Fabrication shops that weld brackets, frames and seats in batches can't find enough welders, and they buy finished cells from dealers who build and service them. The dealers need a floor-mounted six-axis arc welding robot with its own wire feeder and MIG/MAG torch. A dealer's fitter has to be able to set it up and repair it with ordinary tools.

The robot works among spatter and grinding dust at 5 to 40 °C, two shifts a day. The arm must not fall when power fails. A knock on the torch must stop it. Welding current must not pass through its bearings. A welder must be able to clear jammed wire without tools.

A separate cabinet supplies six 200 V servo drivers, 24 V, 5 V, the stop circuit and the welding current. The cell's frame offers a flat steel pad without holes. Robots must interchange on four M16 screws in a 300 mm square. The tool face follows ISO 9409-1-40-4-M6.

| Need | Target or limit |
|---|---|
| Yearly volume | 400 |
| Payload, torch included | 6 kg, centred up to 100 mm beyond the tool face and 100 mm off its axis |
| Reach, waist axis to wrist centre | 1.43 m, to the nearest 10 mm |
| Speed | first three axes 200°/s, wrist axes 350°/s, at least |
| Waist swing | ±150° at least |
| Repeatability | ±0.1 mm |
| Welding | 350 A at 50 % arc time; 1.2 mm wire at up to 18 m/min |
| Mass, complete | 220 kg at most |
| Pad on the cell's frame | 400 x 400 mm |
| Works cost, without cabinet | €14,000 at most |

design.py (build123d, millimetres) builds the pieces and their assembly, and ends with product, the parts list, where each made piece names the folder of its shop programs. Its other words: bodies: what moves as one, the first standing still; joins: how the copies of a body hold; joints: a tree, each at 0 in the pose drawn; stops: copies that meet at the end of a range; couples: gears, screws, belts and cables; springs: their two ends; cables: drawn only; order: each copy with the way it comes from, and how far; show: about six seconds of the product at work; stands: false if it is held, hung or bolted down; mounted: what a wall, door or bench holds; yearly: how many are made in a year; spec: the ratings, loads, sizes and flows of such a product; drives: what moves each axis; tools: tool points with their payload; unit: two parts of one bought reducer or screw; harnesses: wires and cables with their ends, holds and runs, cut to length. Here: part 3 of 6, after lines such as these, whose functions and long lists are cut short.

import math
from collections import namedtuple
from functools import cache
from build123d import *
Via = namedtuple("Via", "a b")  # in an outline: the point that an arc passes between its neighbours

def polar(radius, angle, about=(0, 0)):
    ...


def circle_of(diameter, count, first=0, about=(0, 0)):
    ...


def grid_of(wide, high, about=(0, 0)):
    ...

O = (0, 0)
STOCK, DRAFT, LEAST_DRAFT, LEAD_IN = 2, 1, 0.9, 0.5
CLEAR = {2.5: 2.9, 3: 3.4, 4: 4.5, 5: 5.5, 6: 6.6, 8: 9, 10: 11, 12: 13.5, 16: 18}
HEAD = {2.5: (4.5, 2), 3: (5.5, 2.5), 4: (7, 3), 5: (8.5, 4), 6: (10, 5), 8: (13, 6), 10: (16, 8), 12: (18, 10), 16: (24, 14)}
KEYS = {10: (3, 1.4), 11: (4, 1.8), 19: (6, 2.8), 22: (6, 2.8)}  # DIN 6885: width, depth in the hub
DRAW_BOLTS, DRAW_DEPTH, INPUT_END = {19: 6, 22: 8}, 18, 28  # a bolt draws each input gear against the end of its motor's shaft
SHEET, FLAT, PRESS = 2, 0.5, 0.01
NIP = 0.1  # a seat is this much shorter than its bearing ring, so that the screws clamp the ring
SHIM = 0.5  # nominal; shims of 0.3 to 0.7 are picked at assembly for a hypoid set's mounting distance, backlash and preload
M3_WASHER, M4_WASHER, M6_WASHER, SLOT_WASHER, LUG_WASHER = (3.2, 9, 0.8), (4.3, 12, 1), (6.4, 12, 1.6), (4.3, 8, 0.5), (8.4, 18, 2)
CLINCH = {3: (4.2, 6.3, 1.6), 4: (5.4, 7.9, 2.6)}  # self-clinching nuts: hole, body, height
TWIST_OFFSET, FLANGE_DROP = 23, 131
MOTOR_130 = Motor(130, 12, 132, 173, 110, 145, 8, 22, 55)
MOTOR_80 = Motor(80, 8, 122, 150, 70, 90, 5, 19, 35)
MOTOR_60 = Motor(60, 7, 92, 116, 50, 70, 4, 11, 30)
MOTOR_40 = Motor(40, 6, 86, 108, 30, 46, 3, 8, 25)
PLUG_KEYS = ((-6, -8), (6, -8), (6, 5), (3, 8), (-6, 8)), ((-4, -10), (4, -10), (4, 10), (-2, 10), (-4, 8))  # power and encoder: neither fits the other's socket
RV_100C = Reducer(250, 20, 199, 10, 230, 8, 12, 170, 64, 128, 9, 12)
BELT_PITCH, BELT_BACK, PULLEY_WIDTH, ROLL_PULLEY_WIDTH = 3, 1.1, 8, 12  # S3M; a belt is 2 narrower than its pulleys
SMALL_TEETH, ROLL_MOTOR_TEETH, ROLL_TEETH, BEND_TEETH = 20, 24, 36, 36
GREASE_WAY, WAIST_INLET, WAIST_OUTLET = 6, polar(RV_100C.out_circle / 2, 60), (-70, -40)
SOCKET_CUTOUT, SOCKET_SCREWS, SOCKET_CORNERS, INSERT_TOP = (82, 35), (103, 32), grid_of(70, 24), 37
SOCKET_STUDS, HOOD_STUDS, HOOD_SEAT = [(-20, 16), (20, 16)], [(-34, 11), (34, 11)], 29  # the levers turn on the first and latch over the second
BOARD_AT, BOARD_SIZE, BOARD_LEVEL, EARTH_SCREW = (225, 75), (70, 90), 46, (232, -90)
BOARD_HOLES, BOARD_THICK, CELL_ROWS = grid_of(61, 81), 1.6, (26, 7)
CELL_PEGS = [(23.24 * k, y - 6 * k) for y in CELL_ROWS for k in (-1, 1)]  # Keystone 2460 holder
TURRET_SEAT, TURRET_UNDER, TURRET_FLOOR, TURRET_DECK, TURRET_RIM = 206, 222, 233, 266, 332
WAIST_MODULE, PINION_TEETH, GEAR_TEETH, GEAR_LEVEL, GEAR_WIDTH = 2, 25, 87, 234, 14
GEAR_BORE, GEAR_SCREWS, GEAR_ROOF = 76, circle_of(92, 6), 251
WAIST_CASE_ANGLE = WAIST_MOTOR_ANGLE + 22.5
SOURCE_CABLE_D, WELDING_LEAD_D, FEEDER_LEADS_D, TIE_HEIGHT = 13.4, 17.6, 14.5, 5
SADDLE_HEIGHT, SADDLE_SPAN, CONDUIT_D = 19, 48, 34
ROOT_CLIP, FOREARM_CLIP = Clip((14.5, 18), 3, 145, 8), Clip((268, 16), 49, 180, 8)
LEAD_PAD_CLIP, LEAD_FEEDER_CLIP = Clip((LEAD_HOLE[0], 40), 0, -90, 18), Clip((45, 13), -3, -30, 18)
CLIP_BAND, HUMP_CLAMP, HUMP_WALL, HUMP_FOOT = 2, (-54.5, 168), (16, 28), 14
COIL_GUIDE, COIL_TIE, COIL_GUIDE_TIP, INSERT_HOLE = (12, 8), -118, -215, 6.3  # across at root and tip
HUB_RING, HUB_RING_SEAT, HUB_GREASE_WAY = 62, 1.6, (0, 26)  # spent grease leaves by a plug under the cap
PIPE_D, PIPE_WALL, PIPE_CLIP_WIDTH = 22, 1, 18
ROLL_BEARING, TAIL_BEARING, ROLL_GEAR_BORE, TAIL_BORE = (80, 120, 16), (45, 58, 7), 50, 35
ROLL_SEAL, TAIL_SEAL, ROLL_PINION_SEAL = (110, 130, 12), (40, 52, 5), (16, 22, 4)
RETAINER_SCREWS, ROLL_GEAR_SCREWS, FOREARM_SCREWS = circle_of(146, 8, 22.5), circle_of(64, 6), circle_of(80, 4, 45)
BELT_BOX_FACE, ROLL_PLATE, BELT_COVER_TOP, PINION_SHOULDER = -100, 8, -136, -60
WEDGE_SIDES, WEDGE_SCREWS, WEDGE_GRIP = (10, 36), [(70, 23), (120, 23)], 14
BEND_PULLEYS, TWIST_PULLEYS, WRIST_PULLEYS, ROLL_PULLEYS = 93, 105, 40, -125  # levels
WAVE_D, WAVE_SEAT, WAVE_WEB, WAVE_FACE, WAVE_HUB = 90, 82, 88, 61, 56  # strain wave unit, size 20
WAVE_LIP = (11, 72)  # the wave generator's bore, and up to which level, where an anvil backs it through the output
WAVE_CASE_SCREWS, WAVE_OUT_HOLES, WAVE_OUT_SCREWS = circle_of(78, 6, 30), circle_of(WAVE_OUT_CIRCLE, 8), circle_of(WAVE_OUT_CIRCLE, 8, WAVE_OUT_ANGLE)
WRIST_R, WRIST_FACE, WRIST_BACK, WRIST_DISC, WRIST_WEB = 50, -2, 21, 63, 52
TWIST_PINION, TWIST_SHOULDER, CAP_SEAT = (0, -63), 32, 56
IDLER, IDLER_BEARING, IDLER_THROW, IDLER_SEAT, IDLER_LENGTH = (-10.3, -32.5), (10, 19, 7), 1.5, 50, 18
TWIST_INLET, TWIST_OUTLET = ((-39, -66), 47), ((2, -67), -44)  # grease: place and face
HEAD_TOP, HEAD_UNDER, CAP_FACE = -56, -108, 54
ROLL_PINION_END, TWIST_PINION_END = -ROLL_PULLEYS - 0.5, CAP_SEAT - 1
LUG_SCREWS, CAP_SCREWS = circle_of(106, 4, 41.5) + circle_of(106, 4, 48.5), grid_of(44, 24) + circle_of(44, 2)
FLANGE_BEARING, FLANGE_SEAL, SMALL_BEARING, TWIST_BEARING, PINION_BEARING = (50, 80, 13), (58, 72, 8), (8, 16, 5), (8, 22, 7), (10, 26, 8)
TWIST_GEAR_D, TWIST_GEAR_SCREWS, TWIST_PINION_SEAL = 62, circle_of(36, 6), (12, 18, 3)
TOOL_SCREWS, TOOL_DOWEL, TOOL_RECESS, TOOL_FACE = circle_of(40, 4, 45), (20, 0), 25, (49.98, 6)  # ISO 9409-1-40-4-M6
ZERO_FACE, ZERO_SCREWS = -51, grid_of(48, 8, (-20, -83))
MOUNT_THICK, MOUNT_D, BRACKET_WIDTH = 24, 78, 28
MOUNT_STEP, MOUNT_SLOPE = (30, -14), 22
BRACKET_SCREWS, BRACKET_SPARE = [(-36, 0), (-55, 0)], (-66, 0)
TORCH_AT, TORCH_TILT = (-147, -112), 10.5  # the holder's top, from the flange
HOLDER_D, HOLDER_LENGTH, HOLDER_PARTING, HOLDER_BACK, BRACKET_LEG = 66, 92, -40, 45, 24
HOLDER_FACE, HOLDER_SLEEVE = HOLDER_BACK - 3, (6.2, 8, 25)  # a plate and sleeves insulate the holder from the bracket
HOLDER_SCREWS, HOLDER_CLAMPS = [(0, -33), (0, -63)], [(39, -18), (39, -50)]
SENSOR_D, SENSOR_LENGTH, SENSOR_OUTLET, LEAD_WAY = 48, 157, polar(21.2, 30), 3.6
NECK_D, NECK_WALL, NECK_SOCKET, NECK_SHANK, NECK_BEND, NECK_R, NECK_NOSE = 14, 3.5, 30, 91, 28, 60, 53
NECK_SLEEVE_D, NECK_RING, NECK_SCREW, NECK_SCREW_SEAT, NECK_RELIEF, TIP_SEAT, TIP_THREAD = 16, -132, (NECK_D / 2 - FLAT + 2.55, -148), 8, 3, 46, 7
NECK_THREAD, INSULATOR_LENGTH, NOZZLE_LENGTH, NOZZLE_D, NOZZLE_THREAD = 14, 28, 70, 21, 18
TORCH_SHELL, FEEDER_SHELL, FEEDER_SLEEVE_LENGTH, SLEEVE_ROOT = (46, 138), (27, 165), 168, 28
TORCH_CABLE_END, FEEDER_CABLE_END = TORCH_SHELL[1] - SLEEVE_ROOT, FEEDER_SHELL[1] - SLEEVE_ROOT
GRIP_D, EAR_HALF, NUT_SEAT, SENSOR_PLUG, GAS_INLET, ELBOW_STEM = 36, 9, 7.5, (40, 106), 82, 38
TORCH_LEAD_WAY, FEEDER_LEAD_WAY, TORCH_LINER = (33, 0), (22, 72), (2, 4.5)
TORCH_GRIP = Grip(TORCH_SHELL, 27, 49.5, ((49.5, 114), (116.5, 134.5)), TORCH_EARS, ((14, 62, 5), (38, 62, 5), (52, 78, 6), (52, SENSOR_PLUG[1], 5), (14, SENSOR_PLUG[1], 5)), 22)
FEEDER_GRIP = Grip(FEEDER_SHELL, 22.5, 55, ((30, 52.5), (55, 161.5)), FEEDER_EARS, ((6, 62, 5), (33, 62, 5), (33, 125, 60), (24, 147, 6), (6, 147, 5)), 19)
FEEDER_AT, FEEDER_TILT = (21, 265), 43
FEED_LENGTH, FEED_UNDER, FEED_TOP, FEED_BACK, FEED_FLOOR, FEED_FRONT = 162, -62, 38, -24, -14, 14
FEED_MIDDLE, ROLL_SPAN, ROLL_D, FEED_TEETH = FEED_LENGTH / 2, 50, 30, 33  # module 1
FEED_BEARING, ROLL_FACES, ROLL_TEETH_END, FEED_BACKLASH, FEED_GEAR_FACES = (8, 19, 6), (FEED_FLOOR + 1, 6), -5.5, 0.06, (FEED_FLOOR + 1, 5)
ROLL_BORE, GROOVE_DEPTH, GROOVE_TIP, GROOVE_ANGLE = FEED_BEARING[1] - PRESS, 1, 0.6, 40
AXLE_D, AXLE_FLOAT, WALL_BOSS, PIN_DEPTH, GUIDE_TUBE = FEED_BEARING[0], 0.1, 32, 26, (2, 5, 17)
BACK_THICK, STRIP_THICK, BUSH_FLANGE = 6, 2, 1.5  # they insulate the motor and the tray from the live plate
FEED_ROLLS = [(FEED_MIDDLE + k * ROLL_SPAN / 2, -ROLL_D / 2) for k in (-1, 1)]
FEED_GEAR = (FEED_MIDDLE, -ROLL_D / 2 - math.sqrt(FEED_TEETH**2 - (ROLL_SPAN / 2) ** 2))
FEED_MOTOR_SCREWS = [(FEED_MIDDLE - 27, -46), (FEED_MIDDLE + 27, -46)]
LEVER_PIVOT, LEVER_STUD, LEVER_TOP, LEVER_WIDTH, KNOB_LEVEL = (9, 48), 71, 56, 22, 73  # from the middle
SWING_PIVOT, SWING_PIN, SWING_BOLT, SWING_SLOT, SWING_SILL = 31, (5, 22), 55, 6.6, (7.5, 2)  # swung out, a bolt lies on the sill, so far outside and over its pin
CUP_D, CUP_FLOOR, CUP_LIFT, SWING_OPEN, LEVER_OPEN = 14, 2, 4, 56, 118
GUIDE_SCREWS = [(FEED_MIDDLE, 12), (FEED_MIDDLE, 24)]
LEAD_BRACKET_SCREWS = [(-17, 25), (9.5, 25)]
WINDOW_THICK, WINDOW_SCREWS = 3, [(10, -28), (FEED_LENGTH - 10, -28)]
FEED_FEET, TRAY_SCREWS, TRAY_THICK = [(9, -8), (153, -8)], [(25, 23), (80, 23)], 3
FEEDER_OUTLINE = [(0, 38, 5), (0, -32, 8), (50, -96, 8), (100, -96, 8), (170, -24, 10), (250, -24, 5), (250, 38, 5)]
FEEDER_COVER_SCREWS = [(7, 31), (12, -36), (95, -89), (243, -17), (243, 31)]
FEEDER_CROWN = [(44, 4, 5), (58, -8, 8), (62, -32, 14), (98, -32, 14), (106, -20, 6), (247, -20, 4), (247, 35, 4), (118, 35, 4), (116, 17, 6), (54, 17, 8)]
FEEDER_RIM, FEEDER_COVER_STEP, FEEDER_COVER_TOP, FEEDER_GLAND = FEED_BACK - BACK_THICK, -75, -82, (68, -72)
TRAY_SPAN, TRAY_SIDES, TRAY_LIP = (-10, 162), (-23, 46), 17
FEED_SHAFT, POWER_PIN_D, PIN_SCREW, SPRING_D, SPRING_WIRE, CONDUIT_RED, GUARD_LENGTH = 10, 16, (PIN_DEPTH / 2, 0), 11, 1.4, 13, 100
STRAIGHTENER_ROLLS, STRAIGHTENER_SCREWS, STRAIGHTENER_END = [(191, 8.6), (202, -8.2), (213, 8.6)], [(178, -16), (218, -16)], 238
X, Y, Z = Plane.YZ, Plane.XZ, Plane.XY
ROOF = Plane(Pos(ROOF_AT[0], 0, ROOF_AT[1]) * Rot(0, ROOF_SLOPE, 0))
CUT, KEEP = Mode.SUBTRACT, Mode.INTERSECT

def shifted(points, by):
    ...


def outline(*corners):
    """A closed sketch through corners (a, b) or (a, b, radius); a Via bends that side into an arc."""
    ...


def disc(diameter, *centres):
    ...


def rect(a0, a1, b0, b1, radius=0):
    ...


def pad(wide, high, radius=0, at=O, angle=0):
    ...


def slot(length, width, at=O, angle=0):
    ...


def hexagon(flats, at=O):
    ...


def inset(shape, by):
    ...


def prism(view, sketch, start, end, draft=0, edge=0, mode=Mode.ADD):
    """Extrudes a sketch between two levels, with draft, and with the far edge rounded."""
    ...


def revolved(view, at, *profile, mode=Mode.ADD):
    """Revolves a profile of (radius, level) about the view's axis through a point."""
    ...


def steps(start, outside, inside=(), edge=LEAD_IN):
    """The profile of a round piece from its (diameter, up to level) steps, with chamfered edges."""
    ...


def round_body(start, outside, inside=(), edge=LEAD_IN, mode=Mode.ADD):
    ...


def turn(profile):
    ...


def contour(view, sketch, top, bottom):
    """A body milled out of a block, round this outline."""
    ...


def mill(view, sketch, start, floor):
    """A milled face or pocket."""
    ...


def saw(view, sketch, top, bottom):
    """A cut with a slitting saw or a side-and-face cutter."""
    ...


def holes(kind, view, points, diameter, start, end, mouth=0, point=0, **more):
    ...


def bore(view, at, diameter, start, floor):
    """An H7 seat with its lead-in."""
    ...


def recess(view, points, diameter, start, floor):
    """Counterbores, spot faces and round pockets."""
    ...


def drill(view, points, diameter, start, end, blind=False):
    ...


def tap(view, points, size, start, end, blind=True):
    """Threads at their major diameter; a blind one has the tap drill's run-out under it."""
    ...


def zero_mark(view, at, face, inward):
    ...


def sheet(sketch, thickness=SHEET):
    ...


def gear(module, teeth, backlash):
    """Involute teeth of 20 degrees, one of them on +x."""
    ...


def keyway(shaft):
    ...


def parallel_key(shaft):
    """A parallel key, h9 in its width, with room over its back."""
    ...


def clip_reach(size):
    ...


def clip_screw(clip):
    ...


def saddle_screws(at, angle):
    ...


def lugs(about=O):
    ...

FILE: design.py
def make_tool_flange():
    """The rim behind the tool face shields the seal and carries the zero mark."""
    seat = FLANGE_DROP + HEAD_UNDER
    with BuildPart() as piece:
        turn(steps(0, [TOOL_FACE, (70, 9.5), (FLANGE_SEAL[0], seat), (FLANGE_BEARING[0], seat + FLANGE_BEARING[2] - NIP), (19.97, seat + 17)], [(TOOL_RECESS, 6), (0, seat + 17)]))
        tap(Z, TOOL_SCREWS, 6, 0, 10)
        bore(Z, TOOL_DOWEL, 6, 0, 7)
        tap(Z, TWIST_GEAR_SCREWS, 4, seat + FLANGE_BEARING[2] - NIP, seat + 3)
        zero_mark(Y, (0, 7.75), -35, 1)
    return piece.part


def make_flange_retainer():
    """Clamps the flange bearing's outer ring and carries the seal; z = 0 is the wrist's underside."""
    with BuildSketch() as rim:
        add([disc(2 * WRIST_R), *lugs()])
        fillet([v for v in rim.vertices() if abs(math.hypot(v.X, v.Y) - WRIST_R) < 0.01], 4.5)
    with BuildPart() as piece:
        contour(Z, rim.sketch, 0, -12.5)
        recess(Z, [O], 62, 0, -13)
        bore(Z, O, FLANGE_SEAL[1], 0, -10)
        drill(Z, LUG_SCREWS, CLEAR[3], 0, -7)
        mill(Z, pad(160, 160) - disc(92), -12.5, -6)
        zero_mark(Y, (0, -9.25), -46, 1)
    return piece.part


def make_zero_block():
    """The seat for a calibrating gauge; its hole gives a key the way to the grease outlet."""
    with BuildPart() as piece:
        contour(Z, outline((-49, -91, 1), (9, -91, 1), (9, -59, 1), (-5, -59, 1), (-5, -75, 2.5), (-49, -75, 1)), 6, 0)
        mill(Z, slot(36, 5, (-20, -81)), 6, 2)
        drill(Z, TWIST_OUTLET[:1], 8, 6, 0)
        drill(Z, ZERO_SCREWS, CLEAR[2.5], 6, 0)
        recess(Z, ZERO_SCREWS, 5, 6, 3)
    return piece.part


# ---------------------------------------------------------------- torch
TORCH_PLACE = Pos(TORCH_AT[0], 0, TORCH_AT[1]) * Rot(0, -TORCH_TILT, 0)
LEG = Plane(TORCH_PLACE * X.location)
MOUNT_RAMP = Plane(Pos(MOUNT_STEP[0], 0, MOUNT_STEP[1]) * Rot(0, -MOUNT_SLOPE, 0) * Rot(180, 0, 0))


def make_torch_mount():
    r = MOUNT_D / 2
    tongue, tab = math.degrees(math.asin(17 / r)), math.degrees(math.asin(12 / r))
    plan = outline((-64, -17, 1), (*polar(r, 180 + tongue), 7), Via(0, -r), (*polar(r, -tab), 7), (51, -12, 1), (51, 12, 1), (*polar(r, tab), 7), Via(0, r), (*polar(r, 180 - tongue), 7), (-64, 17, 1))
    with BuildPart() as piece:
        contour(Z, plan, 4, -MOUNT_THICK)
        mill(Z, pad(190, 140) - disc(TOOL_RECESS - 0.04), 4, 0)
        drill(Z, TOOL_SCREWS, CLEAR[6], 0, -MOUNT_THICK)
        bore(Z, TOOL_DOWEL, 6, 0, -7)
        recess(Z, TOOL_SCREWS, 11, -MOUNT_THICK, -12)
        tap(Z, BRACKET_SCREWS, 8, -MOUNT_THICK, -MOUNT_THICK + 18)
        mill(Z, rect(MOUNT_STEP[0], 90, -70, 70), -MOUNT_THICK, MOUNT_STEP[1])
        mill(MOUNT_RAMP, rect(-70, 0, -70, 70), 10, 0)
    return piece.part


def make_torch_bracket():
    def on_leg(x, z):
        point = (TORCH_PLACE * Pos(x, 0, z)).position
        return point.X, point.Z

    back, top = HOLDER_BACK + BRACKET_LEG, -MOUNT_THICK
    outer, inner = on_leg(HOLDER_BACK, 40), on_leg(back, 26)
    side = outline((-18, top, 1), (outer[0], top, 9), (*outer, 100), (*on_leg(HOLDER_BACK, -99), 1), (*on_leg(back, -103), 1), (*inner, 100), (inner[0], top - 28, 7), (-18, top - 28, 1))
    with BuildPart() as piece:
        contour(Y, side, BRACKET_WIDTH / 2, -BRACKET_WIDTH / 2)
        drill(Z, BRACKET_SCREWS, CLEAR[8], top, top - 28)
        drill(Z, [BRACKET_SPARE], 8, top, top - 12, blind=True)
        drill(LEG, HOLDER_SCREWS, HOLDER_SLEEVE[1] + 0.2, HOLDER_BACK, back)
        drill(LEG, [(0, -88)], 9, HOLDER_BACK, back)
    return piece.part


@cache
def torch_holder_skin():
    r = HOLDER_D / 2
    with BuildPart() as skin:
        revolved(Z, O, (0, 0), (r - 0.6, 0, 2), (r, HOLDER_PARTING), (r - 0.8, 8 - HOLDER_LENGTH, 5), (27, -HOLDER_LENGTH), (0, -HOLDER_LENGTH))
        for end in (-76, -18):
            prism(Z, rect(20, HOLDER_FACE + STOCK, -16, 16), HOLDER_PARTING, end, DRAFT)
        for end in (-72, -1):
            prism(Z, rect(-13.5, 13.5, 20, 47, 4), HOLDER_PARTING, end, DRAFT, 3)
    return skin.part


def make_torch_holder():
    """A collar; two screws across its slit draw it shut on the shock sensor's insulated body."""
    with BuildPart() as piece:
        add(torch_holder_skin())
        bore(Z, O, SENSOR_D + 0.05, 0, -HOLDER_LENGTH - 1)
        recess(X, HOLDER_CLAMPS, 9.5, -14, -8)
        drill(X, HOLDER_CLAMPS, CLEAR[5], -8, 0)
        mill(X, rect(-70, 70, -130, 40), HOLDER_FACE + 3, HOLDER_FACE)
        tap(X, HOLDER_SCREWS, 6, HOLDER_FACE, HOLDER_FACE - 12)
        tap(X, HOLDER_CLAMPS, 5, 14, 0, blind=False)
        saw(X, rect(20, 60, -120, 30), 1, -1)
    return piece.part


def make_holder_insulator():
    return sheet(rect(-16, 16, -76, -18, 1) - disc(CLEAR[6], *HOLDER_SCREWS), HOLDER_BACK - HOLDER_FACE)


def make_holder_plate():
    """Insulates the holder's screws from the bracket."""
    with BuildPart() as piece:
        contour(X, rect(-13, 13, -76, -20, 2), 8, 0)
        drill(X, HOLDER_SCREWS, HOLDER_SLEEVE[1] + 0.2, 8, 0)
        recess(X, HOLDER_SCREWS, 13, 8, 2)
    return piece.part


NECK_START = NECK_SOCKET - SENSOR_LENGTH
NECK_TIP = Pos(NECK_R, 0, NECK_START - NECK_SHANK) * Rot(0, -NECK_BEND, 0) * Pos(-NECK_R, 0, -NECK_NOSE) * Rot(180, 0, 0)


def neck_tube(bore_d, outside, top, nose):
    """A tube along the neck's line, from a level in the holder to so far beyond the neck's end."""
    with BuildPart() as tube:
        with BuildLine(Plane.XZ):
            bend = [polar(NECK_R, 180 + NECK_BEND * share, (NECK_R, NECK_START - NECK_SHANK)) for share in (0, 0.5, 1)]
            Line((0, top), bend[0])
            ThreePointArc(*bend)
            Line(bend[2], polar(NECK_NOSE + nose, 270 + NECK_BEND, bend[2]))
        with BuildSketch(Plane.XY.offset(top)):
            Circle(outside / 2)
            Circle(bore_d / 2, mode=CUT)
        sweep()
    return tube.part


def bent_neck():
    return neck_tube(NECK_D - 2 * NECK_WALL, NECK_D, NECK_START, 0)


def make_torch_neck():
    """The current tube, inside its sleeve; the sensor's clamp screw passes the flat, and so clocks and keeps it"""
    with BuildPart() as piece:
        add(bent_neck())
        mill(X, pad(40, 8, 0, (0, NECK_SCREW[1])), NECK_D / 2, NECK_D / 2 - FLAT)
        drill(Plane(NECK_TIP), [O], 10.2, 0, -NECK_RELIEF, blind=True)
        holes("tap", Plane(NECK_TIP), [O], 10, -NECK_RELIEF, -NECK_THREAD - 2, point=True, core=9, run_out=2, pitch=1)
    return piece.part


def make_tip_holder():
    """Screws into the neck, M10 x 1, until its shoulder bears on the copper; the gas passes round the liner and out into the nozzle"""
    with BuildPart() as piece:
        turn([(2.5, -NECK_THREAD), (4.2, -NECK_THREAD), (5, 0.8 - NECK_THREAD), (5, 0), (6.3, 0), (6.5, 0.2), (6.5, TIP_SEAT - 0.5), (6, TIP_SEAT), (2.5, TIP_SEAT)])
        tap(Z, [O], 6, TIP_SEAT, TIP_SEAT - TIP_THREAD - 1, blind=False)
        drill(Z, [O], 6.8, -NECK_THREAD, 34, blind=True)
        drill(X, [(0, 32)], 2.5, 6.5, -6.5)
        for side in (-1, 1):
            mill(Y, rect(-16, 16, TIP_SEAT - 8, TIP_SEAT + 10), side * 7, side * 5.5)
    return piece.part


def make_gas_nozzle():
    r = NOZZLE_D / 2
    with BuildPart() as piece:
        turn([(9.2, 0), (r - 0.4, 0), (r, 0.4), (r, 20), (r - 0.6, 22), (r - 0.6, NOZZLE_LENGTH - 1), (r - 1.2, NOZZLE_LENGTH), (8, NOZZLE_LENGTH), (8, 4), (9.2, 4)])
        tap(Z, [O], NOZZLE_THREAD, 4, 16)
    return piece.part


def shell_barrel(grip, wall):
    (low, high), r = grip.span, grip.radius - wall
    revolved(Z, O, (0, low), (r - 5, low), (r - 1, low + 7, 4), (r, high - 8, 4), (r - 4, high), (0, high))


@cache
def shell_skin(grip, side):
    with BuildPart() as skin:
        shell_barrel(grip, 0)
        prism(Y, rect(-60, 60, *grip.span), 0, side * 40, DRAFT, mode=KEEP)
        prism(Y, outline(*grip.hood), 0, side * grip.hood_half, 2, 4)
        for at in grip.ears:
            prism(Y, disc(9.5, at), 0, side * EAR_HALF, DRAFT)
            prism(Y, disc(7.8, at), side * 30, side * EAR_HALF, DRAFT, mode=CUT)
            if side > 0:
                prism(Y, Pos(*at) * hexagon(5.8), EAR_HALF, NUT_SEAT, DRAFT, mode=CUT)
    return skin.part


def shell(grip, side, *ports):
    """Half of the grip that four screws close round a torch cable's end; its ribs hold the fitting and the sleeve."""
    low, high = grip.span
    with BuildPart() as bays:
        for bay in grip.bays:
            prism(Y, rect(-60, 60, *bay), 0, side * 40, DRAFT)
    with BuildPart() as room:
        shell_barrel(grip, 3)
        add(bays.part, mode=KEEP)
        prism(Y, inset(outline(*grip.hood), 2.8), 0, side * (grip.hood_half - 2.8), 2, 1.2)
        for at in grip.ears:
            prism(Y, disc(12, at), side * 30, 0, DRAFT, mode=CUT)
        revolved(Z, O, (0, low), (11.2, low), (11.2, grip.shoulder + 0.5), (GRIP_D / 2 + 0.2, grip.shoulder + 1), (GRIP_D / 2 + 0.2, high - 5), (16.7, high - 4.5), (16.7, high), (0, high))
    with BuildPart() as piece:
        add(shell_skin(grip, side))
        add(room.part, mode=CUT)
        prism(Y, disc(CLEAR[3] + 0.3, *grip.ears), 0, side * EAR_HALF, DRAFT, mode=CUT)
        for port in ports:
            prism(*port, mode=CUT)
    return piece.part


def torch_shell(side):
    return shell(TORCH_GRIP, side, (Z, disc(10.2, (SENSOR_PLUG[0], 0)), 100, 112), (Z, disc(LEAD_WAY, TORCH_LEAD_WAY), 61, 66))


def feeder_shell(side):
    ports = [(X, disc(11, (0, GAS_INLET)), 20, 40), (Y, disc(LEAD_WAY + 2, FEEDER_LEAD_WAY), -10, -22, DRAFT)]
    return shell(FEEDER_GRIP, side, *ports[: 2 if side < 0 else 1])


def make_torch_shell_left():
    return torch_shell(-1)


def make_torch_shell_right():
    return torch_shell(1)


def make_feeder_shell_left():
    return feeder_shell(-1)


def make_feeder_shell_right():
    return feeder_shell(1)


# ---------------------------------------------------------------- wire feeder
FEEDER_PLACE = Pos(FEEDER_AT[0], 0, FEEDER_AT[1]) * Rot(0, FEEDER_TILT, 0)
TRAY = Plane(FEEDER_PLACE * Pos(0, 0, FEED_UNDER - STRIP_THICK - TRAY_THICK))
LEVER_PIVOTS = [(FEED_MIDDLE + k * LEVER_PIVOT[0], LEVER_PIVOT[1]) for k in (-1, 1)]
LEVER_STUDS = [(FEED_MIDDLE + k * LEVER_STUD, 0) for k in (-1, 1)]


def make_feeder_wedge():
    """Tilts the feeder, and insulates it from the robot."""
    corners = [view.from_local_coords((along, 0)) for view, along in ((ROOF, 33), (ROOF, 130), (TRAY, 128), (TRAY, 6))]
    with BuildPart() as piece:
        contour(Y, outline(*[(p.X, p.Z, 1) for p in corners]), WEDGE_SIDES[1], WEDGE_SIDES[0])
        drill(ROOF, WEDGE_SCREWS, CLEAR[6], 0, WEDGE_GRIP + 1)
        for at, high in zip(WEDGE_SCREWS, (52, 35)):
            recess(ROOF, [at], 13, high, WEDGE_GRIP - M6_WASHER[2])
        tap(TRAY, TRAY_SCREWS, 6, 0, -15)
    return piece.part


def make_feeder_tray():
    t, (start, end), (left, right) = TRAY_THICK, TRAY_SPAN, TRAY_SIDES
    with BuildPart() as piece:
        prism(X, outline((left, 0), (right - t, 0, t), (right - t, -TRAY_LIP), (right, -TRAY_LIP), (right, t, 2 * t), (left, t)), start, end)
        prism(Z, tray_holes(), 0, t, mode=CUT)
    return piece.part


def tray_holes():
    return disc(CLEAR[6], *TRAY_SCREWS) + disc(8.4, *FEED_FEET)


def make_feed_plate_strip():
    return sheet(rect(0, FEED_LENGTH, TRAY_SIDES[0], FEED_FRONT + 2, 1) - disc(CLEAR[6], *FEED_FEET), STRIP_THICK)


def make_feed_plate():
    middle = FEED_MIDDLE
    front_pad = [(0, -11), (-3, -15), (-3, -49), (0, -53)]
    side = outline((0, FEED_UNDER, 2), (FEED_LENGTH, FEED_UNDER, 2), (FEED_LENGTH, FEED_TOP, 2), (middle + 20, FEED_TOP, 9), (middle + 20, LEVER_TOP, 5), (middle - 20, LEVER_TOP, 5), (middle - 20, FEED_TOP, 9), (0, FEED_TOP, 2),
                   (*front_pad[0], 9), *front_pad[1:3], (*front_pad[3], 9))
    wall = [(20, 90), (20, 19, 11), (WALL_BOSS, 10, 2), (WALL_BOSS, -10, 2), (20, -19, 11), (20, FEED_UNDER + 5, 14)]
    with BuildPart() as piece:
        contour(Y, side, FEED_FRONT, FEED_BACK)
        mill(Y, outline(*wall, *[(FEED_LENGTH - x, *rest) for x, *rest in wall[::-1]]), FEED_FRONT, FEED_FLOOR)
        mill(Y, rect(-40, 0, -90, 90), FEED_FRONT, -4)
        drill(Y, [FEED_GEAR], 18, FEED_FLOOR, FEED_BACK)
        drill(Y, FEED_MOTOR_SCREWS, 7.2, FEED_FLOOR, FEED_BACK)
        for at in FEED_ROLLS + LEVER_PIVOTS:
            bore(Y, at, AXLE_D, FEED_FLOOR, FEED_BACK)
        tap(Y, GUIDE_SCREWS, 4, FEED_FLOOR, FEED_BACK, blind=False)
        tap(Y, WINDOW_SCREWS, 4, FEED_FRONT, FEED_FRONT - 9)
        bore(X, O, POWER_PIN_D, 0, PIN_DEPTH + 0.2)
        drill(X, [O], GUIDE_TUBE[1], PIN_DEPTH, WALL_BOSS + 1)
        drill(X, [O], GUIDE_TUBE[1], FEED_LENGTH, FEED_LENGTH - WALL_BOSS - 1)
        tap(Y, [PIN_SCREW], 8, FEED_FRONT, 5, blind=False)
        for (x, _), way in zip(LEVER_STUDS, (-1, 1)):
            bore(Y, (x, SWING_PIVOT), SWING_PIN[0], FEED_FRONT, FEED_FRONT - SWING_PIN[1] - 1)
            mill(Z, pad(16, SWING_SLOT, 2.4, (x + way * 9, 0)), FEED_TOP, SWING_PIVOT + SWING_SILL[1])
            mill(Z, pad(24, SWING_SLOT, 2.4, (x + way * (SWING_SILL[0] - 12), 0)), FEED_TOP, SWING_PIVOT - 6.5)
        tap(X, LEAD_BRACKET_SCREWS, 4, 0, 8)
        tap(Z, FEED_FEET, 6, FEED_UNDER, FEED_UNDER + 16)
    return piece.part


def make_lead_bracket():
    """Carries the clip that keeps the welding lead's flexing off its lug"""
    thick = -LEAD_FEEDER_CLIP.seat
    with BuildPart() as piece:
        prism(Z, outline((-23, 17, 3), (26, 17, 6), (47, 5, 4), (64, 35, 4), (46, 35, 6), (39, 31, 6), (-23, 31, 3)) - disc(CLEAR[4], *LEAD_BRACKET_SCREWS), 0, thick)
        tap(Z, [clip_screw(LEAD_FEEDER_CLIP)], 5, thick, 0, blind=False)
    return piece.part


def axle(start, end):
    """Pressed through the feed plate up to its collar; a screw and washer in its end keep what turns on it"""
    with BuildPart() as piece:
        turn(steps(FEED_BACK, [(AXLE_D + 3 * PRESS, FEED_FLOOR), (11, start - AXLE_FLOAT), (AXLE_D - 0.02, end + AXLE_FLOAT)], edge=0.3))
        tap(Z, [O], 4, end + AXLE_FLOAT, end - 8)
    return piece.part


def make_roll_axle():
    return axle(*ROLL_FACES)


def make_lever_axle():
    return axle(-LEVER_WIDTH / 2, LEVER_WIDTH / 2)


def make_pressure_lever():
    """Forks round its roll and round its swing bolt; x runs from the feeder's middle."""
    roll = (ROLL_SPAN / 2, ROLL_D / 2)
    side = outline((2, 40, 4), (roll[0] - 10, 40, 5), (roll[0] - 10, roll[1]), Via(roll[0], roll[1] - 10), (roll[0] + 10, roll[1]), (roll[0] + 10, 42, 9), (80, 42, 2), (80, LEVER_TOP, 2), (2, LEVER_TOP, 6))
    half = LEVER_WIDTH / 2
    with BuildPart() as piece:
        contour(Y, side, half, -half)
        bore(Y, LEVER_PIVOT, AXLE_D, half, -half)
        bore(Y, roll, 10, half, -half)
        mill(Z, rect(4, 50, -4.6, 4.6), 4, 32)
        mill(Z, slot(24, 7, (LEVER_STUD + 8, 0)), 42, LEVER_TOP + 0.2)
    return piece.part


def make_feed_roll():
    """A gear and a roll in one, on two ball bearings, with a V groove for 1.2 mm wire."""
    tip, r, (back, front), seat, width = FEED_TEETH / 2 + 1, ROLL_D / 2, ROLL_FACES, ROLL_BORE, FEED_BEARING[2]
    half = GROOVE_TIP / 2 + GROOVE_DEPTH * math.tan(math.radians(GROOVE_ANGLE / 2))
    groove = [(r, -half), (r - GROOVE_DEPTH, -GROOVE_TIP / 2), (r - GROOVE_DEPTH, GROOVE_TIP / 2), (r, half)]
    seats = [(seat / 2 + 0.3, front), (seat / 2, front - 0.3), (seat / 2, front - width), (8, front - width), (8, back + width), (seat / 2, back + width), (seat / 2, back + 0.3), (seat / 2 + 0.3, back)]
    with BuildPart() as piece:
        turn([(tip, back), (tip, ROLL_TEETH_END), (r, ROLL_TEETH_END), *groove, (r, front - LEAD_IN), (r - LEAD_IN, front), *seats])
        prism(Z, gear(1, FEED_TEETH, FEED_BACKLASH), back, front, mode=KEEP)
    return piece.part


def make_feed_gear():
    """Of laminate, so that the motor's shaft is insulated from the live rolls."""
    (back, front), width, reach = FEED_GEAR_FACES, KEYS[FEED_SHAFT][0], FEED_SHAFT / 2 + KEYS[FEED_SHAFT][1]
    with BuildPart() as piece:
        turn(steps(back, [(FEED_TEETH + 2, front)], [(FEED_SHAFT - 5 * PRESS, front)], 0))
        prism(Z, gear(1, FEED_TEETH, FEED_BACKLASH), FEED_FLOOR, front, mode=KEEP)
        for face in FEED_GEAR_FACES:
            mill(Z, slot(reach + width, width, (reach / 2, 0)), face, (back + front) / 2)
    return piece.part


def make_wire_guide():
    with BuildPart() as piece:
        contour(Y, rect(FEED_MIDDLE - 7, FEED_MIDDLE + 7, -15, 35, 2), 11, FEED_FLOOR)
        drill(Y, GUIDE_SCREWS, CLEAR[4], 11, FEED_FLOOR)
        drill(X, [O], 2.5, FEED_MIDDLE + 7, FEED_MIDDLE - 7)
    return piece.part


def make_tension_knob():
    with BuildPart() as piece:
        prism(Z, disc(23) - disc(5, *circle_of(25.5, 8)), 0, 21)
        prism(Z, disc(INSERT_HOLE), 0, 18, mode=CUT)  # the insert is bonded in with epoxy
    return piece.part


def make_tension_spring():
    with BuildPart() as piece:
        prism(Z, disc(SPRING_D) - disc(SPRING_D - 2 * SPRING_WIRE), 0, KNOB_LEVEL - LEVER_TOP - CUP_FLOOR)
    return piece.part


def make_spring_cup():
    """Seats the spring on the lever; it has to ride up 1 mm over the lever's end, which keeps the swing bolt shut."""
    high = KNOB_LEVEL - LEVER_TOP - CUP_LIFT
    with BuildPart() as piece:
        turn(steps(0, [(CUP_D, high)], [(5.2, CUP_FLOOR), (SPRING_D + 0.6, high)], 0.3))
    return piece.part


def make_feeder_back():
    """Carries the motor's cover, and insulates the motor from the feed plate."""
    with BuildPart() as piece:
        prism(Z, outline(*FEEDER_OUTLINE) - disc(13, FEED_GEAR) - disc(CLEAR[5], *FEED_MOTOR_SCREWS) - disc(CLEAR[4], *STRAIGHTENER_SCREWS), 0, BACK_THICK)
        tap(Z, FEEDER_COVER_SCREWS, 3, BACK_THICK, 0, blind=False)
    return piece.part


def make_feeder_window():
    """Keeps fingers out of the gears and off the live wire."""
    pane = rect(1, FEED_LENGTH - 1, FEED_UNDER + 6.5, FEED_TOP, 4) - rect(-6, PIN_SCREW[0] + 7, -7, 7, 3)
    return sheet(pane - disc(CLEAR[4], *WINDOW_SCREWS) - disc(8, *GUIDE_SCREWS), WINDOW_THICK)


@cache
def feeder_cover_skin():
    with BuildPart() as skin:
        prism(Y, outline(*FEEDER_OUTLINE), FEEDER_RIM, FEEDER_COVER_STEP, DRAFT, 1.5)
        prism(Y, outline(*FEEDER_CROWN), FEEDER_COVER_STEP, FEEDER_COVER_TOP, DRAFT, 2)
        for at in FEEDER_COVER_SCREWS:
            prism(Y, disc(7.4, at), FEEDER_COVER_TOP, FEEDER_RIM - 4, 0.7, mode=CUT)
    return skin.part


def make_feeder_cover():
    with BuildPart() as room:
        prism(Y, inset(outline(*FEEDER_OUTLINE), 2.5), FEEDER_RIM, FEEDER_COVER_STEP + 2.5, DRAFT)
        prism(Y, rect(-2, 5, -2.5, 2.5), FEEDER_RIM, FEEDER_RIM - 5, 3)  # for the torch cable's control lead
        prism(Y, inset(outline(*FEEDER_CROWN), 2.5), FEEDER_COVER_STEP + 2.5, FEEDER_COVER_TOP + 2.5, DRAFT)
        for at in FEEDER_COVER_SCREWS:
            prism(Y, disc(12, at), FEEDER_COVER_TOP, FEEDER_RIM, 0.7, mode=CUT)
    with BuildPart() as piece:
        add(feeder_cover_skin())
        add(room.part, mode=CUT)
        prism(Y, disc(CLEAR[3], *FEEDER_COVER_SCREWS) + disc(20, FEEDER_GLAND) + disc(4, (140, -9)), FEEDER_RIM, FEEDER_COVER_TOP, mode=CUT)
    return piece.part


def make_straightener():
    with BuildPart() as piece:
        contour(Y, rect(FEED_LENGTH + 4, STRAIGHTENER_END, -23, 16, 3), 11, FEED_BACK)
        mill(Y, rect(FEED_LENGTH - 20, STRAIGHTENER_END - 13, -50, 40), 11, -2.5)
        mill(Y, rect(FEED_LENGTH - 20, STRAIGHTENER_END - 13, -50, 40) - disc(7.6, *STRAIGHTENER_ROLLS), -2.5, -3.5)
        tap(Y, STRAIGHTENER_ROLLS, 5, -2.5, -11.5)
        tap(Y, STRAIGHTENER_SCREWS, 4, FEED_BACK, FEED_BACK + 11.5)
        tap(X, [O], 12, STRAIGHTENER_END, STRAIGHTENER_END - 13, blind=False)
    return piece.part


def make_battery_board():
    """Shares out the encoders' 5 V and backs them up from two lithium cells"""
    return sheet(pad(*BOARD_SIZE) - disc(3.2, *BOARD_HOLES) - disc(2.64, *CELL_PEGS), BOARD_THICK)

# ---------------------------------------------------------------- bought parts
@cache
def make_screw(size, length):
    head, key = HEAD[size]
    with BuildPart() as piece:
        revolved(Z, O, (0, -length), (size * 0.4, -length), (size / 2, size * 0.1 - length), (size / 2, 0), (head / 2, 0), (head / 2, size * 0.9), (head / 2 - size * 0.1, size), (0, size))
        prism(Z, hexagon(key), size, size * 0.45, mode=CUT)
    return piece.part


@cache
def make_ring(bore_d, outside, width):
    """Washers, seals, bearing rings, inserts; with no bore, pins and studs."""
    with BuildPart() as piece:
        round_body(0, [(outside, width)], [(bore_d, width)], 0.3)
    return piece.part


@cache
def make_set_screw(size, length):
    with BuildPart() as piece:
        round_body(-length, [(size, 0)], edge=size / 10)
        prism(Z, hexagon(size / 2), 0, -size / 2, mode=CUT)
    return piece.part


def inner_ring(bore_d, outside, width):
    return make_ring(bore_d, bore_d + 0.32 * (outside - bore_d), width)


def outer_ring(bore_d, outside, width):
    return make_ring(bore_d + 0.32 * (outside - bore_d) + 0.06, outside, width)


@cache
def make_nut(size, flats, high):
    with BuildPart() as piece:
        prism(Z, hexagon(flats) - disc(size), 0, high)
    return piece.part


@cache
def make_shoulder_bush(size, length):
    with BuildPart() as piece:
        round_body(-length, [(size + 2, 0), (2 * size + 1, BUSH_FLANGE)], [(size + 0.2, BUSH_FLANGE)], 0.2)
    return piece.part


@cache
def make_guide_tube():
    """Its point stops just short of the feed roll's teeth, so that the roll slides off past it; both ends are funnelled"""
    (way, outside, length), r = GUIDE_TUBE, GUIDE_TUBE[1] / 2 + 0.04
    with BuildPart() as piece:
        revolved(Z, O, (r - 0.7, 0), (r - 0.3, 0), (r, 0.3), (r, 6), (outside / 2 - 0.1, 6.5), (outside / 2 - 0.1, length - 3), (1.7, length), (1.4, length), (way / 2, length - 2), (way / 2, 2))
    return piece.part


@cache
def make_swing_bolt():
    with BuildPart() as piece:
        round_body(4, [(5, SWING_BOLT)])
        revolved(Y, O, *steps(-3, [(12, 3)], [(SWING_PIN[0] + 0.06, 3)], 0.3))
    return piece.part


def make_hex_screw(size, flats, length):
    with BuildPart() as piece:
        round_body(-length, [(size, 1)])
        prism(Z, hexagon(flats), 0, 0.64 * size)
    return piece.part


@cache
def make_clinch_nut(size):
    hole, body, high = CLINCH[size]
    with BuildPart() as piece:
        round_body(-1.4, [(hole + 0.04, 0), (body, high)], [(size, high)], 0.1)
    return piece.part


@cache
def make_o_ring(bore_d, cord=2):
    with BuildPart() as piece:
        Torus((bore_d + cord) / 2, cord / 2)
    return piece.part


def plug_seats(motor):
    """Where the power and the encoder plug sit on a motor: across, out, along."""
    return [(motor.square / 8, motor.square / 2 - (4 if motor is MOTOR_130 else 0), 42 - motor.body), (-motor.square / 8, motor.square / 2 + (12 if motor is MOTOR_130 else 0), 14 - motor.length)]


@cache
def make_motor(motor):
    """A servomotor's case with brake and encoder; z = 0 is its flange's face."""
    s, corners, ribbed = motor.square, circle_of(motor.circle, 4, 45), motor is MOTOR_130
    flange = pad(s, s) & disc(s * 1.3)
    waisted = flange - [pad(s / 4, s / 4, 2, at) for at in grid_of(s * 0.93, s * 0.93)] if not ribbed else pad(s - 8, s - 8) & pad(s - 4, s - 4, 0, O, 45)
    cap = s * (0.8 if ribbed else 0.9)
    with BuildPart() as piece:
        prism(Z, flange - disc(motor.screw if s < 80 else CLEAR[motor.screw], *corners), 0, -motor.flange)
        prism(Z, waisted, -motor.flange, -motor.body)
        prism(Z, disc(motor.pilot - 0.04), 0, 3)
        prism(Z, disc(cap), -motor.body, -motor.length, edge=s / 10)
        prism(Z, rect(-s / 4, s / 4, 0, plug_seats(motor)[1][1], 2), -motor.body, -motor.length)
        if ribbed:
            for angle in range(0, 360, 180):
                prism(Z, Sketch() + [Rot(0, 0, angle) * pad(3, 2.5, 0, (s / 2 - 4, k * (16 + 5 * n))) for k in (-1, 1) for n in range(3)], -18, -104, mode=CUT)
            prism(Z, pad(s - 4, s - 4) & pad(s, s, 0, O, 45), 22 - motor.body, -motor.body)
            prism(Z, disc(cap + 6), -motor.body, -motor.body - 7, edge=2)
            prism(Z, disc(9, *circle_of(s - 10, 4, 45)) - disc(4, *circle_of(s - 10, 4, 45)), -motor.body, -motor.body - 6)
        for (across, out, along), key in zip(plug_seats(motor) * (s >= 80), PLUG_KEYS):
            prism(Y, Pos(across, along) * outline(*key), out, out - 4.5, mode=CUT)
        if motor is MOTOR_80:  # the end cap's screws
            prism(Z, disc(5.5, *grid_of(72, 46)) - [hexagon(2.5, at) for at in grid_of(72, 46)], -motor.body, -motor.body - 3)
        if motor is MOTOR_40:
            prism(Y, rect(-7, 7, -32, -8), s / 2, s / 2 + 3)
        round_body(-motor.body + 4, [(motor.shaft + 0.1, 14 - motor.body), (s / 2, -14), (motor.shaft + 0.1, 4)], edge=0, mode=CUT)
    return piece.part


@cache
def make_rotor(motor):
    with BuildPart() as piece:
        round_body(-motor.body + 5, [(motor.shaft, 14.1 - motor.body), (motor.square / 2 - 1, -14.1), (motor.shaft, motor.reach)], edge=0.3)
        if motor.shaft in KEYS:
            prism(Z, parallel_key(motor.shaft), motor.reach - 24, motor.reach - 2)
        else:
            flat(motor.shaft, motor.reach - 14, motor.reach)
        if motor.shaft in DRAW_BOLTS:
            prism(Z, disc(DRAW_BOLTS[motor.shaft]), motor.reach, motor.reach - DRAW_DEPTH, mode=CUT)
    return piece.part


def flat(diameter, start, end):
    prism(Z, rect(diameter / 2 - FLAT, diameter, -diameter, diameter), start, end, mode=CUT)


@cache
def make_motor_plug(key):
    with BuildPart() as piece:
        prism(Y, pad(19, 26, 3), 0, 12, edge=2)
        prism(Y, inset(outline(*key), 0.05), 0, -4)
    return piece.part


def seal_groove(pilot, z):
    revolved(Z, O, (pilot / 2 - 1.6, z - 1.4), (pilot, z - 1.4), (pilot, z + 1.4), (pilot / 2 - 1.6, z + 1.4), mode=CUT)


def make_reducer_case(unit):
    """z = 0 is the face that its flange is screwed down on."""
    with BuildPart() as piece:
        round_body(-unit.depth, [(unit.pilot - 0.04, 0), (unit.outer, unit.flange), (unit.pilot - 2, unit.face - 14)], [(unit.hub + 6, 2), (unit.hub + 14, 16), (unit.hub + 6, unit.face - 14)])
        prism(Z, disc(CLEAR[unit.screw], *circle_of(unit.circle, unit.screws)), 0, unit.flange, mode=CUT)
        seal_groove(unit.pilot, -6)
    return piece.part


def make_reducer_output(unit):
    with BuildPart() as piece:
        round_body(-unit.depth, [(unit.hub + 5.9, 2.05), (unit.hub + 13.9, 15.95), (unit.hub + 5.9, unit.face - 12), (unit.hub - 0.04, unit.face)], [(40.1, INPUT_END + 11), (0, unit.face)])
        prism(Z, disc(unit.out_screw, *circle_of(unit.out_circle, unit.out_screws)), unit.face, unit.face - 20, mode=CUT)
        prism(Z, disc(GREASE_WAY, HUB_GREASE_WAY), -unit.depth, unit.face, mode=CUT)
    return piece.part


def make_reducer_input(motor, shaft_end):
    with BuildPart() as piece:
        round_body(-26, [(40, INPUT_END)], [(motor.shaft, shaft_end), (CLEAR[DRAW_BOLTS[motor.shaft]], INPUT_END)])
        prism(Z, keyway(motor.shaft), -26, shaft_end, mode=CUT)
    return piece.part


def make_waist_case():
    unit = RV_100C
    with BuildPart() as piece:
        round_body(8 - unit.face, [(unit.pilot, -unit.flange), (unit.outer, 0), (unit.pilot - 0.04, unit.depth)], [(174, -34), (184, -12), (174, unit.depth)])
        prism(Z, disc(CLEAR[unit.screw], *circle_of(unit.circle, unit.screws, WAIST_CASE_ANGLE)), 0, -unit.flange, mode=CUT)
        seal_groove(unit.pilot, 5)
    return piece.part


def make_waist_carrier():
    unit = RV_100C
    with BuildPart() as piece:
        round_body(-unit.face, [(unit.hub - 0.04, 7 - unit.face), (173.9, -33.95), (183.9, -12.05), (173.9, 16)], [(71, -6), (116.1, 6), (106.1, 16)])
        prism(Z, disc(unit.out_screw, *circle_of(unit.out_circle, unit.out_screws)), -unit.face, 22 - unit.face, mode=CUT)
        prism(Z, disc(GREASE_WAY, WAIST_INLET), -unit.face, 16, mode=CUT)
    return piece.part


def make_waist_input():
    seat = GEAR_LEVEL - TURRET_SEAT
    with BuildPart() as piece:
        round_body(-5.95, [(116, 5.95), (106, seat), (GEAR_BORE - 0.04, seat + 6)], [(70, seat + 6)])
        prism(Z, disc(6, *GEAR_SCREWS), seat, seat - 12, mode=CUT)
    return piece.part


def make_wave_case():
    with BuildPart() as piece:
        round_body(66, [(WAVE_D - 0.04, WAVE_SEAT)], [(62, 70), (68, 80), (20.1, WAVE_SEAT)])
        prism(Z, disc(4, *WAVE_CASE_SCREWS), WAVE_SEAT, WAVE_SEAT - 12, mode=CUT)
    return piece.part


def make_wave_output():
    with BuildPart() as piece:
        round_body(WAVE_FACE, [(WAVE_HUB - 0.04, 65), (61.9, 70.05), (67.9, 79.95)], [(13, 67), (34.1, 79.95)], 0.3)
        prism(Z, disc(4, *WAVE_OUT_HOLES), WAVE_FACE, WAVE_FACE + 9, mode=CUT)
    return piece.part


def make_wave_generator():
    end = BEND_PULLEYS + PULLEY_WIDTH
    with BuildPart() as piece:
        round_body(67.05, [(34, 79.95), (20, end)], [WAVE_LIP, (13, end - SMALL_BEARING[2]), (SMALL_BEARING[1] - PRESS, end)], 0.3)
        flat(20, BEND_PULLEYS, end)
    return piece.part


def make_roll_gear():
    with BuildPart() as piece:
        round_body(0, [(108, 14.4)], [(ROLL_GEAR_BORE + 0.04, 6), (76, 14.4)])
        prism(Z, disc(CLEAR[5], *ROLL_GEAR_SCREWS), 0, 6, mode=CUT)
    return piece.part


def make_roll_pinion():
    """A screw in its end clamps pulley, spacers and inner rings to the shoulder, so that it bears thrust both ways. Its teeth pass inside the seal's lip."""
    with BuildPart() as piece:
        round_body(29, [(15, 50), (ROLL_PINION_SEAL[0], -PINION_SHOULDER), (14, SHIM - PINION_SHOULDER), (PINION_BEARING[0], ROLL_PINION_END)], edge=0.3)
        flat(PINION_BEARING[0], -ROLL_PULLEYS - ROLL_PULLEY_WIDTH, -ROLL_PULLEYS)
        prism(Z, disc(4), ROLL_PINION_END, ROLL_PINION_END - 9, mode=CUT)
    return piece.part


def make_twist_gear():
    with BuildPart() as piece:
        round_body(0, [(58, 14), (TWIST_GEAR_D, 25.9)], [(20, 8), (46, 25.9)])
        prism(Z, disc(CLEAR[4], *TWIST_GEAR_SCREWS), 0, 8, mode=CUT)
    return piece.part


def make_twist_pinion():
    """Clamped and sealed like the roll pinion."""
    with BuildPart() as piece:
        round_body(9, [(11, 25), (TWIST_PINION_SEAL[0], TWIST_SHOULDER), (11, TWIST_SHOULDER + SHIM), (TWIST_BEARING[0], TWIST_PINION_END)], edge=0.3)
        prism(Z, disc(3), TWIST_PINION_END, TWIST_PINION_END - 7, mode=CUT)
        flat(TWIST_BEARING[0], WRIST_PULLEYS + 1, WRIST_PULLEYS + 7)
    return piece.part


KEY_TURN = Rot(0, 0, 90)  # the roll motor's key, from its pulley's set screw


def pulley_radius(teeth):
    return teeth * BELT_PITCH / math.tau - 0.38


def pulley_teeth(teeth):
    r = pulley_radius(teeth)
    return disc(2 * r) - disc(1.9, *circle_of(2 * r - 0.3, teeth))


@cache
def make_pulley(teeth, bore_d, width, flanged):
    r = pulley_radius(teeth)
    with BuildPart() as piece:
        prism(Z, pulley_teeth(teeth), 0, width)
        for start in (0, width - 0.8) * flanged:
            prism(Z, disc(2 * r + 3.5), start, start + 0.8)
        prism(Z, disc(bore_d + 0.02), 0, width, mode=CUT)
        prism(X, disc(3, (0, width / 2)), 0, r + 1, mode=CUT)
        if bore_d == MOTOR_60.shaft:
            prism(Z, KEY_TURN * keyway(bore_d), 0, width, mode=CUT)
    return piece.part


def make_pivot_pulley():
    """It has no flanges, so that it slides into the wrist belt; its D bore takes the pivot shaft's flat."""
    d = SMALL_BEARING[0] + 0.02
    with BuildPart() as piece:
        prism(Z, pulley_teeth(SMALL_TEETH) - (disc(d) & rect(-d, d / 2 - FLAT, -d, d)), 0, PULLEY_WIDTH)
    return piece.part


def make_belt(a, teeth_a, b, teeth_b, width=PULLEY_WIDTH):
    """Its teeth are left off"""
    ra, rb = pulley_radius(teeth_a), pulley_radius(teeth_b)
    heading = math.degrees(math.atan2(b[1] - a[1], b[0] - a[0]))
    wrap = math.degrees(math.acos((ra - rb) / math.dist(a, b)))

    def loop(t):
        return outline(polar(ra + t, heading + wrap, a), Via(*polar(ra + t, heading + 180, a)), polar(ra + t, heading - wrap, a), polar(rb + t, heading - wrap, b), Via(*polar(rb + t, heading, b)), polar(rb + t, heading + wrap, b))

    with BuildPart() as piece:
        prism(Y, loop(BELT_BACK) - loop(0), 1, width - 1)
    return piece.part


def make_wrist_belt():
    """The idler presses on the back of one strand; its teeth are left off"""
    r, back = pulley_radius(SMALL_TEETH), IDLER_BEARING[1] / 2 + BELT_BACK
    upper, lower = (math.degrees(math.atan2(IDLER[1] - z, IDLER[0] - x) + way * math.acos((r + back) / math.dist(IDLER, (x, z)))) for (x, z), way in ((O, -1), (TWIST_PINION, 1)))

    def loop(t):
        over = [(r + t, 0), Via(0, r + t), polar(r + t, upper)]
        behind = [polar(t - back, upper, IDLER), Via(*polar(back - t, 0, IDLER)), polar(t - back, lower, IDLER)]
        under = [polar(r + t, lower, TWIST_PINION), Via(*polar(r + t, -90, TWIST_PINION)), polar(r + t, 0, TWIST_PINION)]
        return outline(*over, *behind, *under)

    with BuildPart() as piece:
        prism(Y, loop(BELT_BACK) - loop(0), 1, PULLEY_WIDTH - 1)
    return piece.part


def latch_studs(points):
    for side in (-1, 1):
        prism(Y, disc(8, *points), side * 20, side * 28, edge=1)


@cache
def make_socket():
    with BuildPart() as piece:
        prism(Z, pad(117, 45, 4) - disc(CLEAR[4], *grid_of(*SOCKET_SCREWS)), 0, 4)
        prism(Z, pad(93, 43, 5), 4, HOOD_SEAT)
        latch_studs(SOCKET_STUDS)
        prism(Z, pad(78, 32, 2), -8, INSERT_TOP)
        prism(Z, disc(3, *SOCKET_CORNERS), INSERT_TOP, INSERT_TOP - 7, mode=CUT)
    return piece.part


@cache
def make_coding_pin():
    with BuildPart() as piece:
        round_body(-6, [(3, 0), (5, 10)], edge=0.3)
    return piece.part


@cache
def make_socket_levers():
    with BuildPart() as piece:
        for k in (-1, 1):
            prism(Y, outline((0, 10), (k * 26, 8, 8), (k * 58, 16, 3), (k * 58, 44, 4), (k * 40, 50, 6), (k * 22, 44, 6), (k * 30, 30, 4), (0, 22)), -26, 26)
        prism(Y, rect(-56.5, 56.5, 0, 60), -24.5, 24.5, mode=CUT)
        for k in (-1, 1):  # finger grips
            prism(Y, outline((k * 58, 39), (k * 58, 44), (k * 63, 54), (k * 61.5, 54.5), (k * 56.5, 44.5), (k * 56.5, 39)), -24.5, 24.5)
        studs = SOCKET_STUDS + shifted(HOOD_STUDS, (0, HOOD_SEAT))
        for side in (-1, 1):
            prism(Y, disc(11, *studs), side * 21.5, side * 25)
        prism(Y, disc(8, *studs), -28, 28, mode=CUT)
    return piece.part


def make_hood(high, code):
    with BuildPart() as piece:
        for side in (-1, 1):
            prism(Y, outline((-46.5, 0), (46.5, 0), (46.5, high - 22, 5), (30, high, 5), (-36, high, 5), (-46.5, high - 26, 5)), 0, side * 27, edge=2.5)
            prism(Y, rect(-60, 60, 0, 24), side * 21.5, side * 30, mode=CUT)
        latch_studs(HOOD_STUDS)
        prism(Z, pad(78.2, 32.2, 2), 0, 9, mode=CUT)
        prism(Z, disc(5.4, *code), 0, 19, mode=CUT)
    return piece.part


@cache
def make_gland(size, flats, high, way):
    with BuildPart() as piece:
        prism(Z, disc(size), -10, 0)
        prism(Z, hexagon(flats), 0, 6)
        prism(Z, disc(flats - 3), 6, high, edge=6)
        prism(Z, hexagon(flats), 10, high - 10)
        prism(Z, disc(way), -10, high, mode=CUT)
    return piece.part


@cache
def make_lifting_eye():
    with BuildPart() as piece:
        revolved(Z, O, (0, -17), (5, -17), (5, 0), (12.5, 0), (12, 4), (6, 9), (0, 9))
        with Locations(Pos(0, 0, 25) * Rot(90, 0, 0)):
            Torus(17.5, 4.6)
    return piece.part


@cache
def make_grease_plug():
    with BuildPart() as piece:
        round_body(-8, [(8, 0), (13, 4)])
        prism(Z, hexagon(5), 4, 0.5, mode=CUT)
    return piece.part


@cache
def make_conduit_saddle():
    with BuildPart() as piece:
        prism(Y, rect(-29, 29, 0, 3) + rect(-12, 12, 0, 8) + disc(2 * SADDLE_HEIGHT - 0.4, (0, SADDLE_HEIGHT)) - disc(CONDUIT_D, (0, SADDLE_HEIGHT)), -6, 6)
        prism(Z, disc(CLEAR[4], *saddle_screws(O, 0)), 0, 3, mode=CUT)
    return piece.part


@cache
def make_pipe_clip():
    """Half its width holds the pipe's end; the other half squeezes the slit bush on to the welding lead."""
    r = PIPE_D / 2 + 0.03
    with BuildPart() as piece:
        prism(Y, outline((-23, 0), (-r, 0), (-r, r), Via(0, 2 * r), (r, r), (r, 0), (23, 0), (23, 1), (r + 1, 1), (r + 1, r), Via(0, 2 * r + 1), (-r - 1, r), (-r - 1, 1), (-23, 1)), -PIPE_CLIP_WIDTH / 2, PIPE_CLIP_WIDTH / 2)
        prism(Y, (disc(2 * r + 3.6, (0, r)) - disc(2 * r + 1, (0, r))) & rect(-20, 20, r, 30), -2, 2)  # stiffening bead
        prism(Z, disc(CLEAR[4], (-18, 0), (18, 0)), 0, 1, mode=CUT)
    return piece.part


@cache
def make_tie_mount():
    """A bridge for a cable tie; the bundle lies along x."""
    with BuildPart() as piece:
        prism(Z, pad(18, 13, 2), 0, 1.5)
        prism(Y, rect(-5, 5, 1.5, TIE_HEIGHT) - rect(-3, 3, 1.5, TIE_HEIGHT - 1.5), -3, 3)
    return piece.part


def make_harness_clip(size):
    """A steel band with a rubber lining; the bundle lies along x."""
    middle, reach = size / 2 + CLIP_BAND, clip_reach(size)
    with BuildPart() as piece:
        prism(X, disc(2 * middle, (0, middle)) + rect(0, reach + 5.5, 0, CLIP_BAND - 0.2) - disc(size, (0, middle)), -6, 6)
        prism(Z, disc(5.3, (0, reach)), 0, CLIP_BAND, mode=CUT)
    return piece.part


def make_hump_clamp():
    """The bundle lies along x."""
    with BuildPart() as piece:
        prism(X, disc(FOREARM_CLIP.size + 2 * CLIP_BAND, (0, HUMP_FOOT)) + rect(-4.5, 4.5, 0, HUMP_FOOT) - disc(FOREARM_CLIP.size, (0, HUMP_FOOT)), -6, 6)
        prism(Z, disc(4), 0, 9, mode=CUT)
    return piece.part


def make_union():
    with BuildPart() as piece:
        round_body(-22, [(12, 12)])
        prism(Z, hexagon(17), 0, 5)
        prism(Z, disc(4), -22, 12, mode=CUT)
    return piece.part


def make_grease_union():
    with BuildPart() as piece:
        round_body(-22, [(12, 5), (5, 11), (6.5, 15)], [(4, 5), (2, 15)])
        prism(Z, hexagon(17) - disc(6), 0, 5)
    return piece.part


def make_deck_fitting():
    with BuildPart() as piece:
        round_body(-8, [(8, 0), (11, 16)], [(4, 16)])
        prism(Z, hexagon(12) - disc(6), 0, 6)
    return piece.part


@cache
def make_grommet(way, hole, length, rim):
    with BuildPart() as piece:
        round_body(-length, [(hole, 0), (rim, 2)], [(way, 2)])
    return piece.part


@cache
def make_pipe_bush():
    with BuildPart() as piece:
        round_body(-8, [(PIPE_D - 2 * PIPE_WALL, 0), (PIPE_D, 12)], [(WELDING_LEAD_D, 12)])
    return piece.part


def make_shock_sensor():
    """Inside the housing the core's end is slit; a screw draws it shut on the neck."""
    socket, cut = NECK_D / 2 + 0.025, NECK_SCREW[1] + 10
    with BuildPart() as piece:
        revolved(Z, O, (10, 0), (SENSOR_D / 2, 0), (SENSOR_D / 2, -HOLDER_LENGTH), (25.5, -HOLDER_LENGTH), (21.5, -SENSOR_LENGTH, 4), (socket, -SENSOR_LENGTH), (socket, NECK_START), (4, NECK_START), (4, -16), (10, -16))
        prism(Z, disc(NECK_D + 2.4), NECK_RING - 1, NECK_RING + 1, mode=CUT)
        prism(Z, rect(0, 16.5, -0.6, 0.6) + ((disc(34) - disc(32)) & rect(0, 20, -20, 20)), -SENSOR_LENGTH, cut, mode=CUT)
        prism(Z, disc(34) & rect(0, 20, -20, 20), cut, cut + 1, mode=CUT)
        prism(Y, disc(9.5, NECK_SCREW), NECK_SCREW_SEAT, 30, mode=CUT)
        prism(Y, disc(CLEAR[5], NECK_SCREW), 0, NECK_SCREW_SEAT, mode=CUT)
        prism(Y, disc(5, NECK_SCREW), 0, -15, mode=CUT)
    return piece.part


def make_neck_sleeve():
    return neck_tube(NECK_D, NECK_SLEEVE_D, -SENSOR_LENGTH, -NECK_THREAD)


def make_neck_liner():
    """The torch cable's liner runs on through the cable's fitting, the sensor and the neck, and butts on the contact tip"""
    return neck_tube(*TORCH_LINER, TORCH_CABLE_END, TIP_SEAT - TIP_THREAD)


def make_liner_nipple():
    """The same liner's other end; its nipple and O-ring shut the gas off from the feeder"""
    with BuildPart() as piece:
        round_body(-PIN_DEPTH, [(7, 4 - PIN_DEPTH), (4.6, 6 - PIN_DEPTH), (7, 10 - PIN_DEPTH), (TORCH_LINER[1], FEEDER_CABLE_END)], [(TORCH_LINER[0], FEEDER_CABLE_END)], 0.3)
    return piece.part


def make_nozzle_insulator():
    with BuildPart() as piece:
        round_body(-NECK_THREAD, [(20.5, INSULATOR_LENGTH - NECK_THREAD), (NOZZLE_THREAD, 28)], [(NECK_D + 0.4, 2 - NECK_THREAD), (NECK_D, 0), (13.2, 28)], 0.1)
    return piece.part


def make_contact_tip():
    with BuildPart() as piece:
        round_body(-TIP_THREAD, [(6, 0), (8, 36)], [(1.4, 36)], 0.4)
        revolved(Z, O, (0, -TIP_THREAD), (1.6, -TIP_THREAD), (0, 4 - TIP_THREAD), mode=CUT)
    return piece.part


def make_sensor_plug():
    with BuildPart() as piece:
        round_body(-7, [(14, -3.2), (10, 0), (14, 12), (11, 25), (7, 29)])
    return piece.part


def make_cable_head():
    with BuildPart() as piece:
        round_body(-14, [(20, 0), (22, TORCH_GRIP.shoulder + 1), (GRIP_D, TORCH_CABLE_END)])
        prism(Z, hexagon(36), 0, TORCH_SHELL[0] - 0.2)
        prism(Z, disc(8), -14, TORCH_SHELL[1], mode=CUT)
    return piece.part
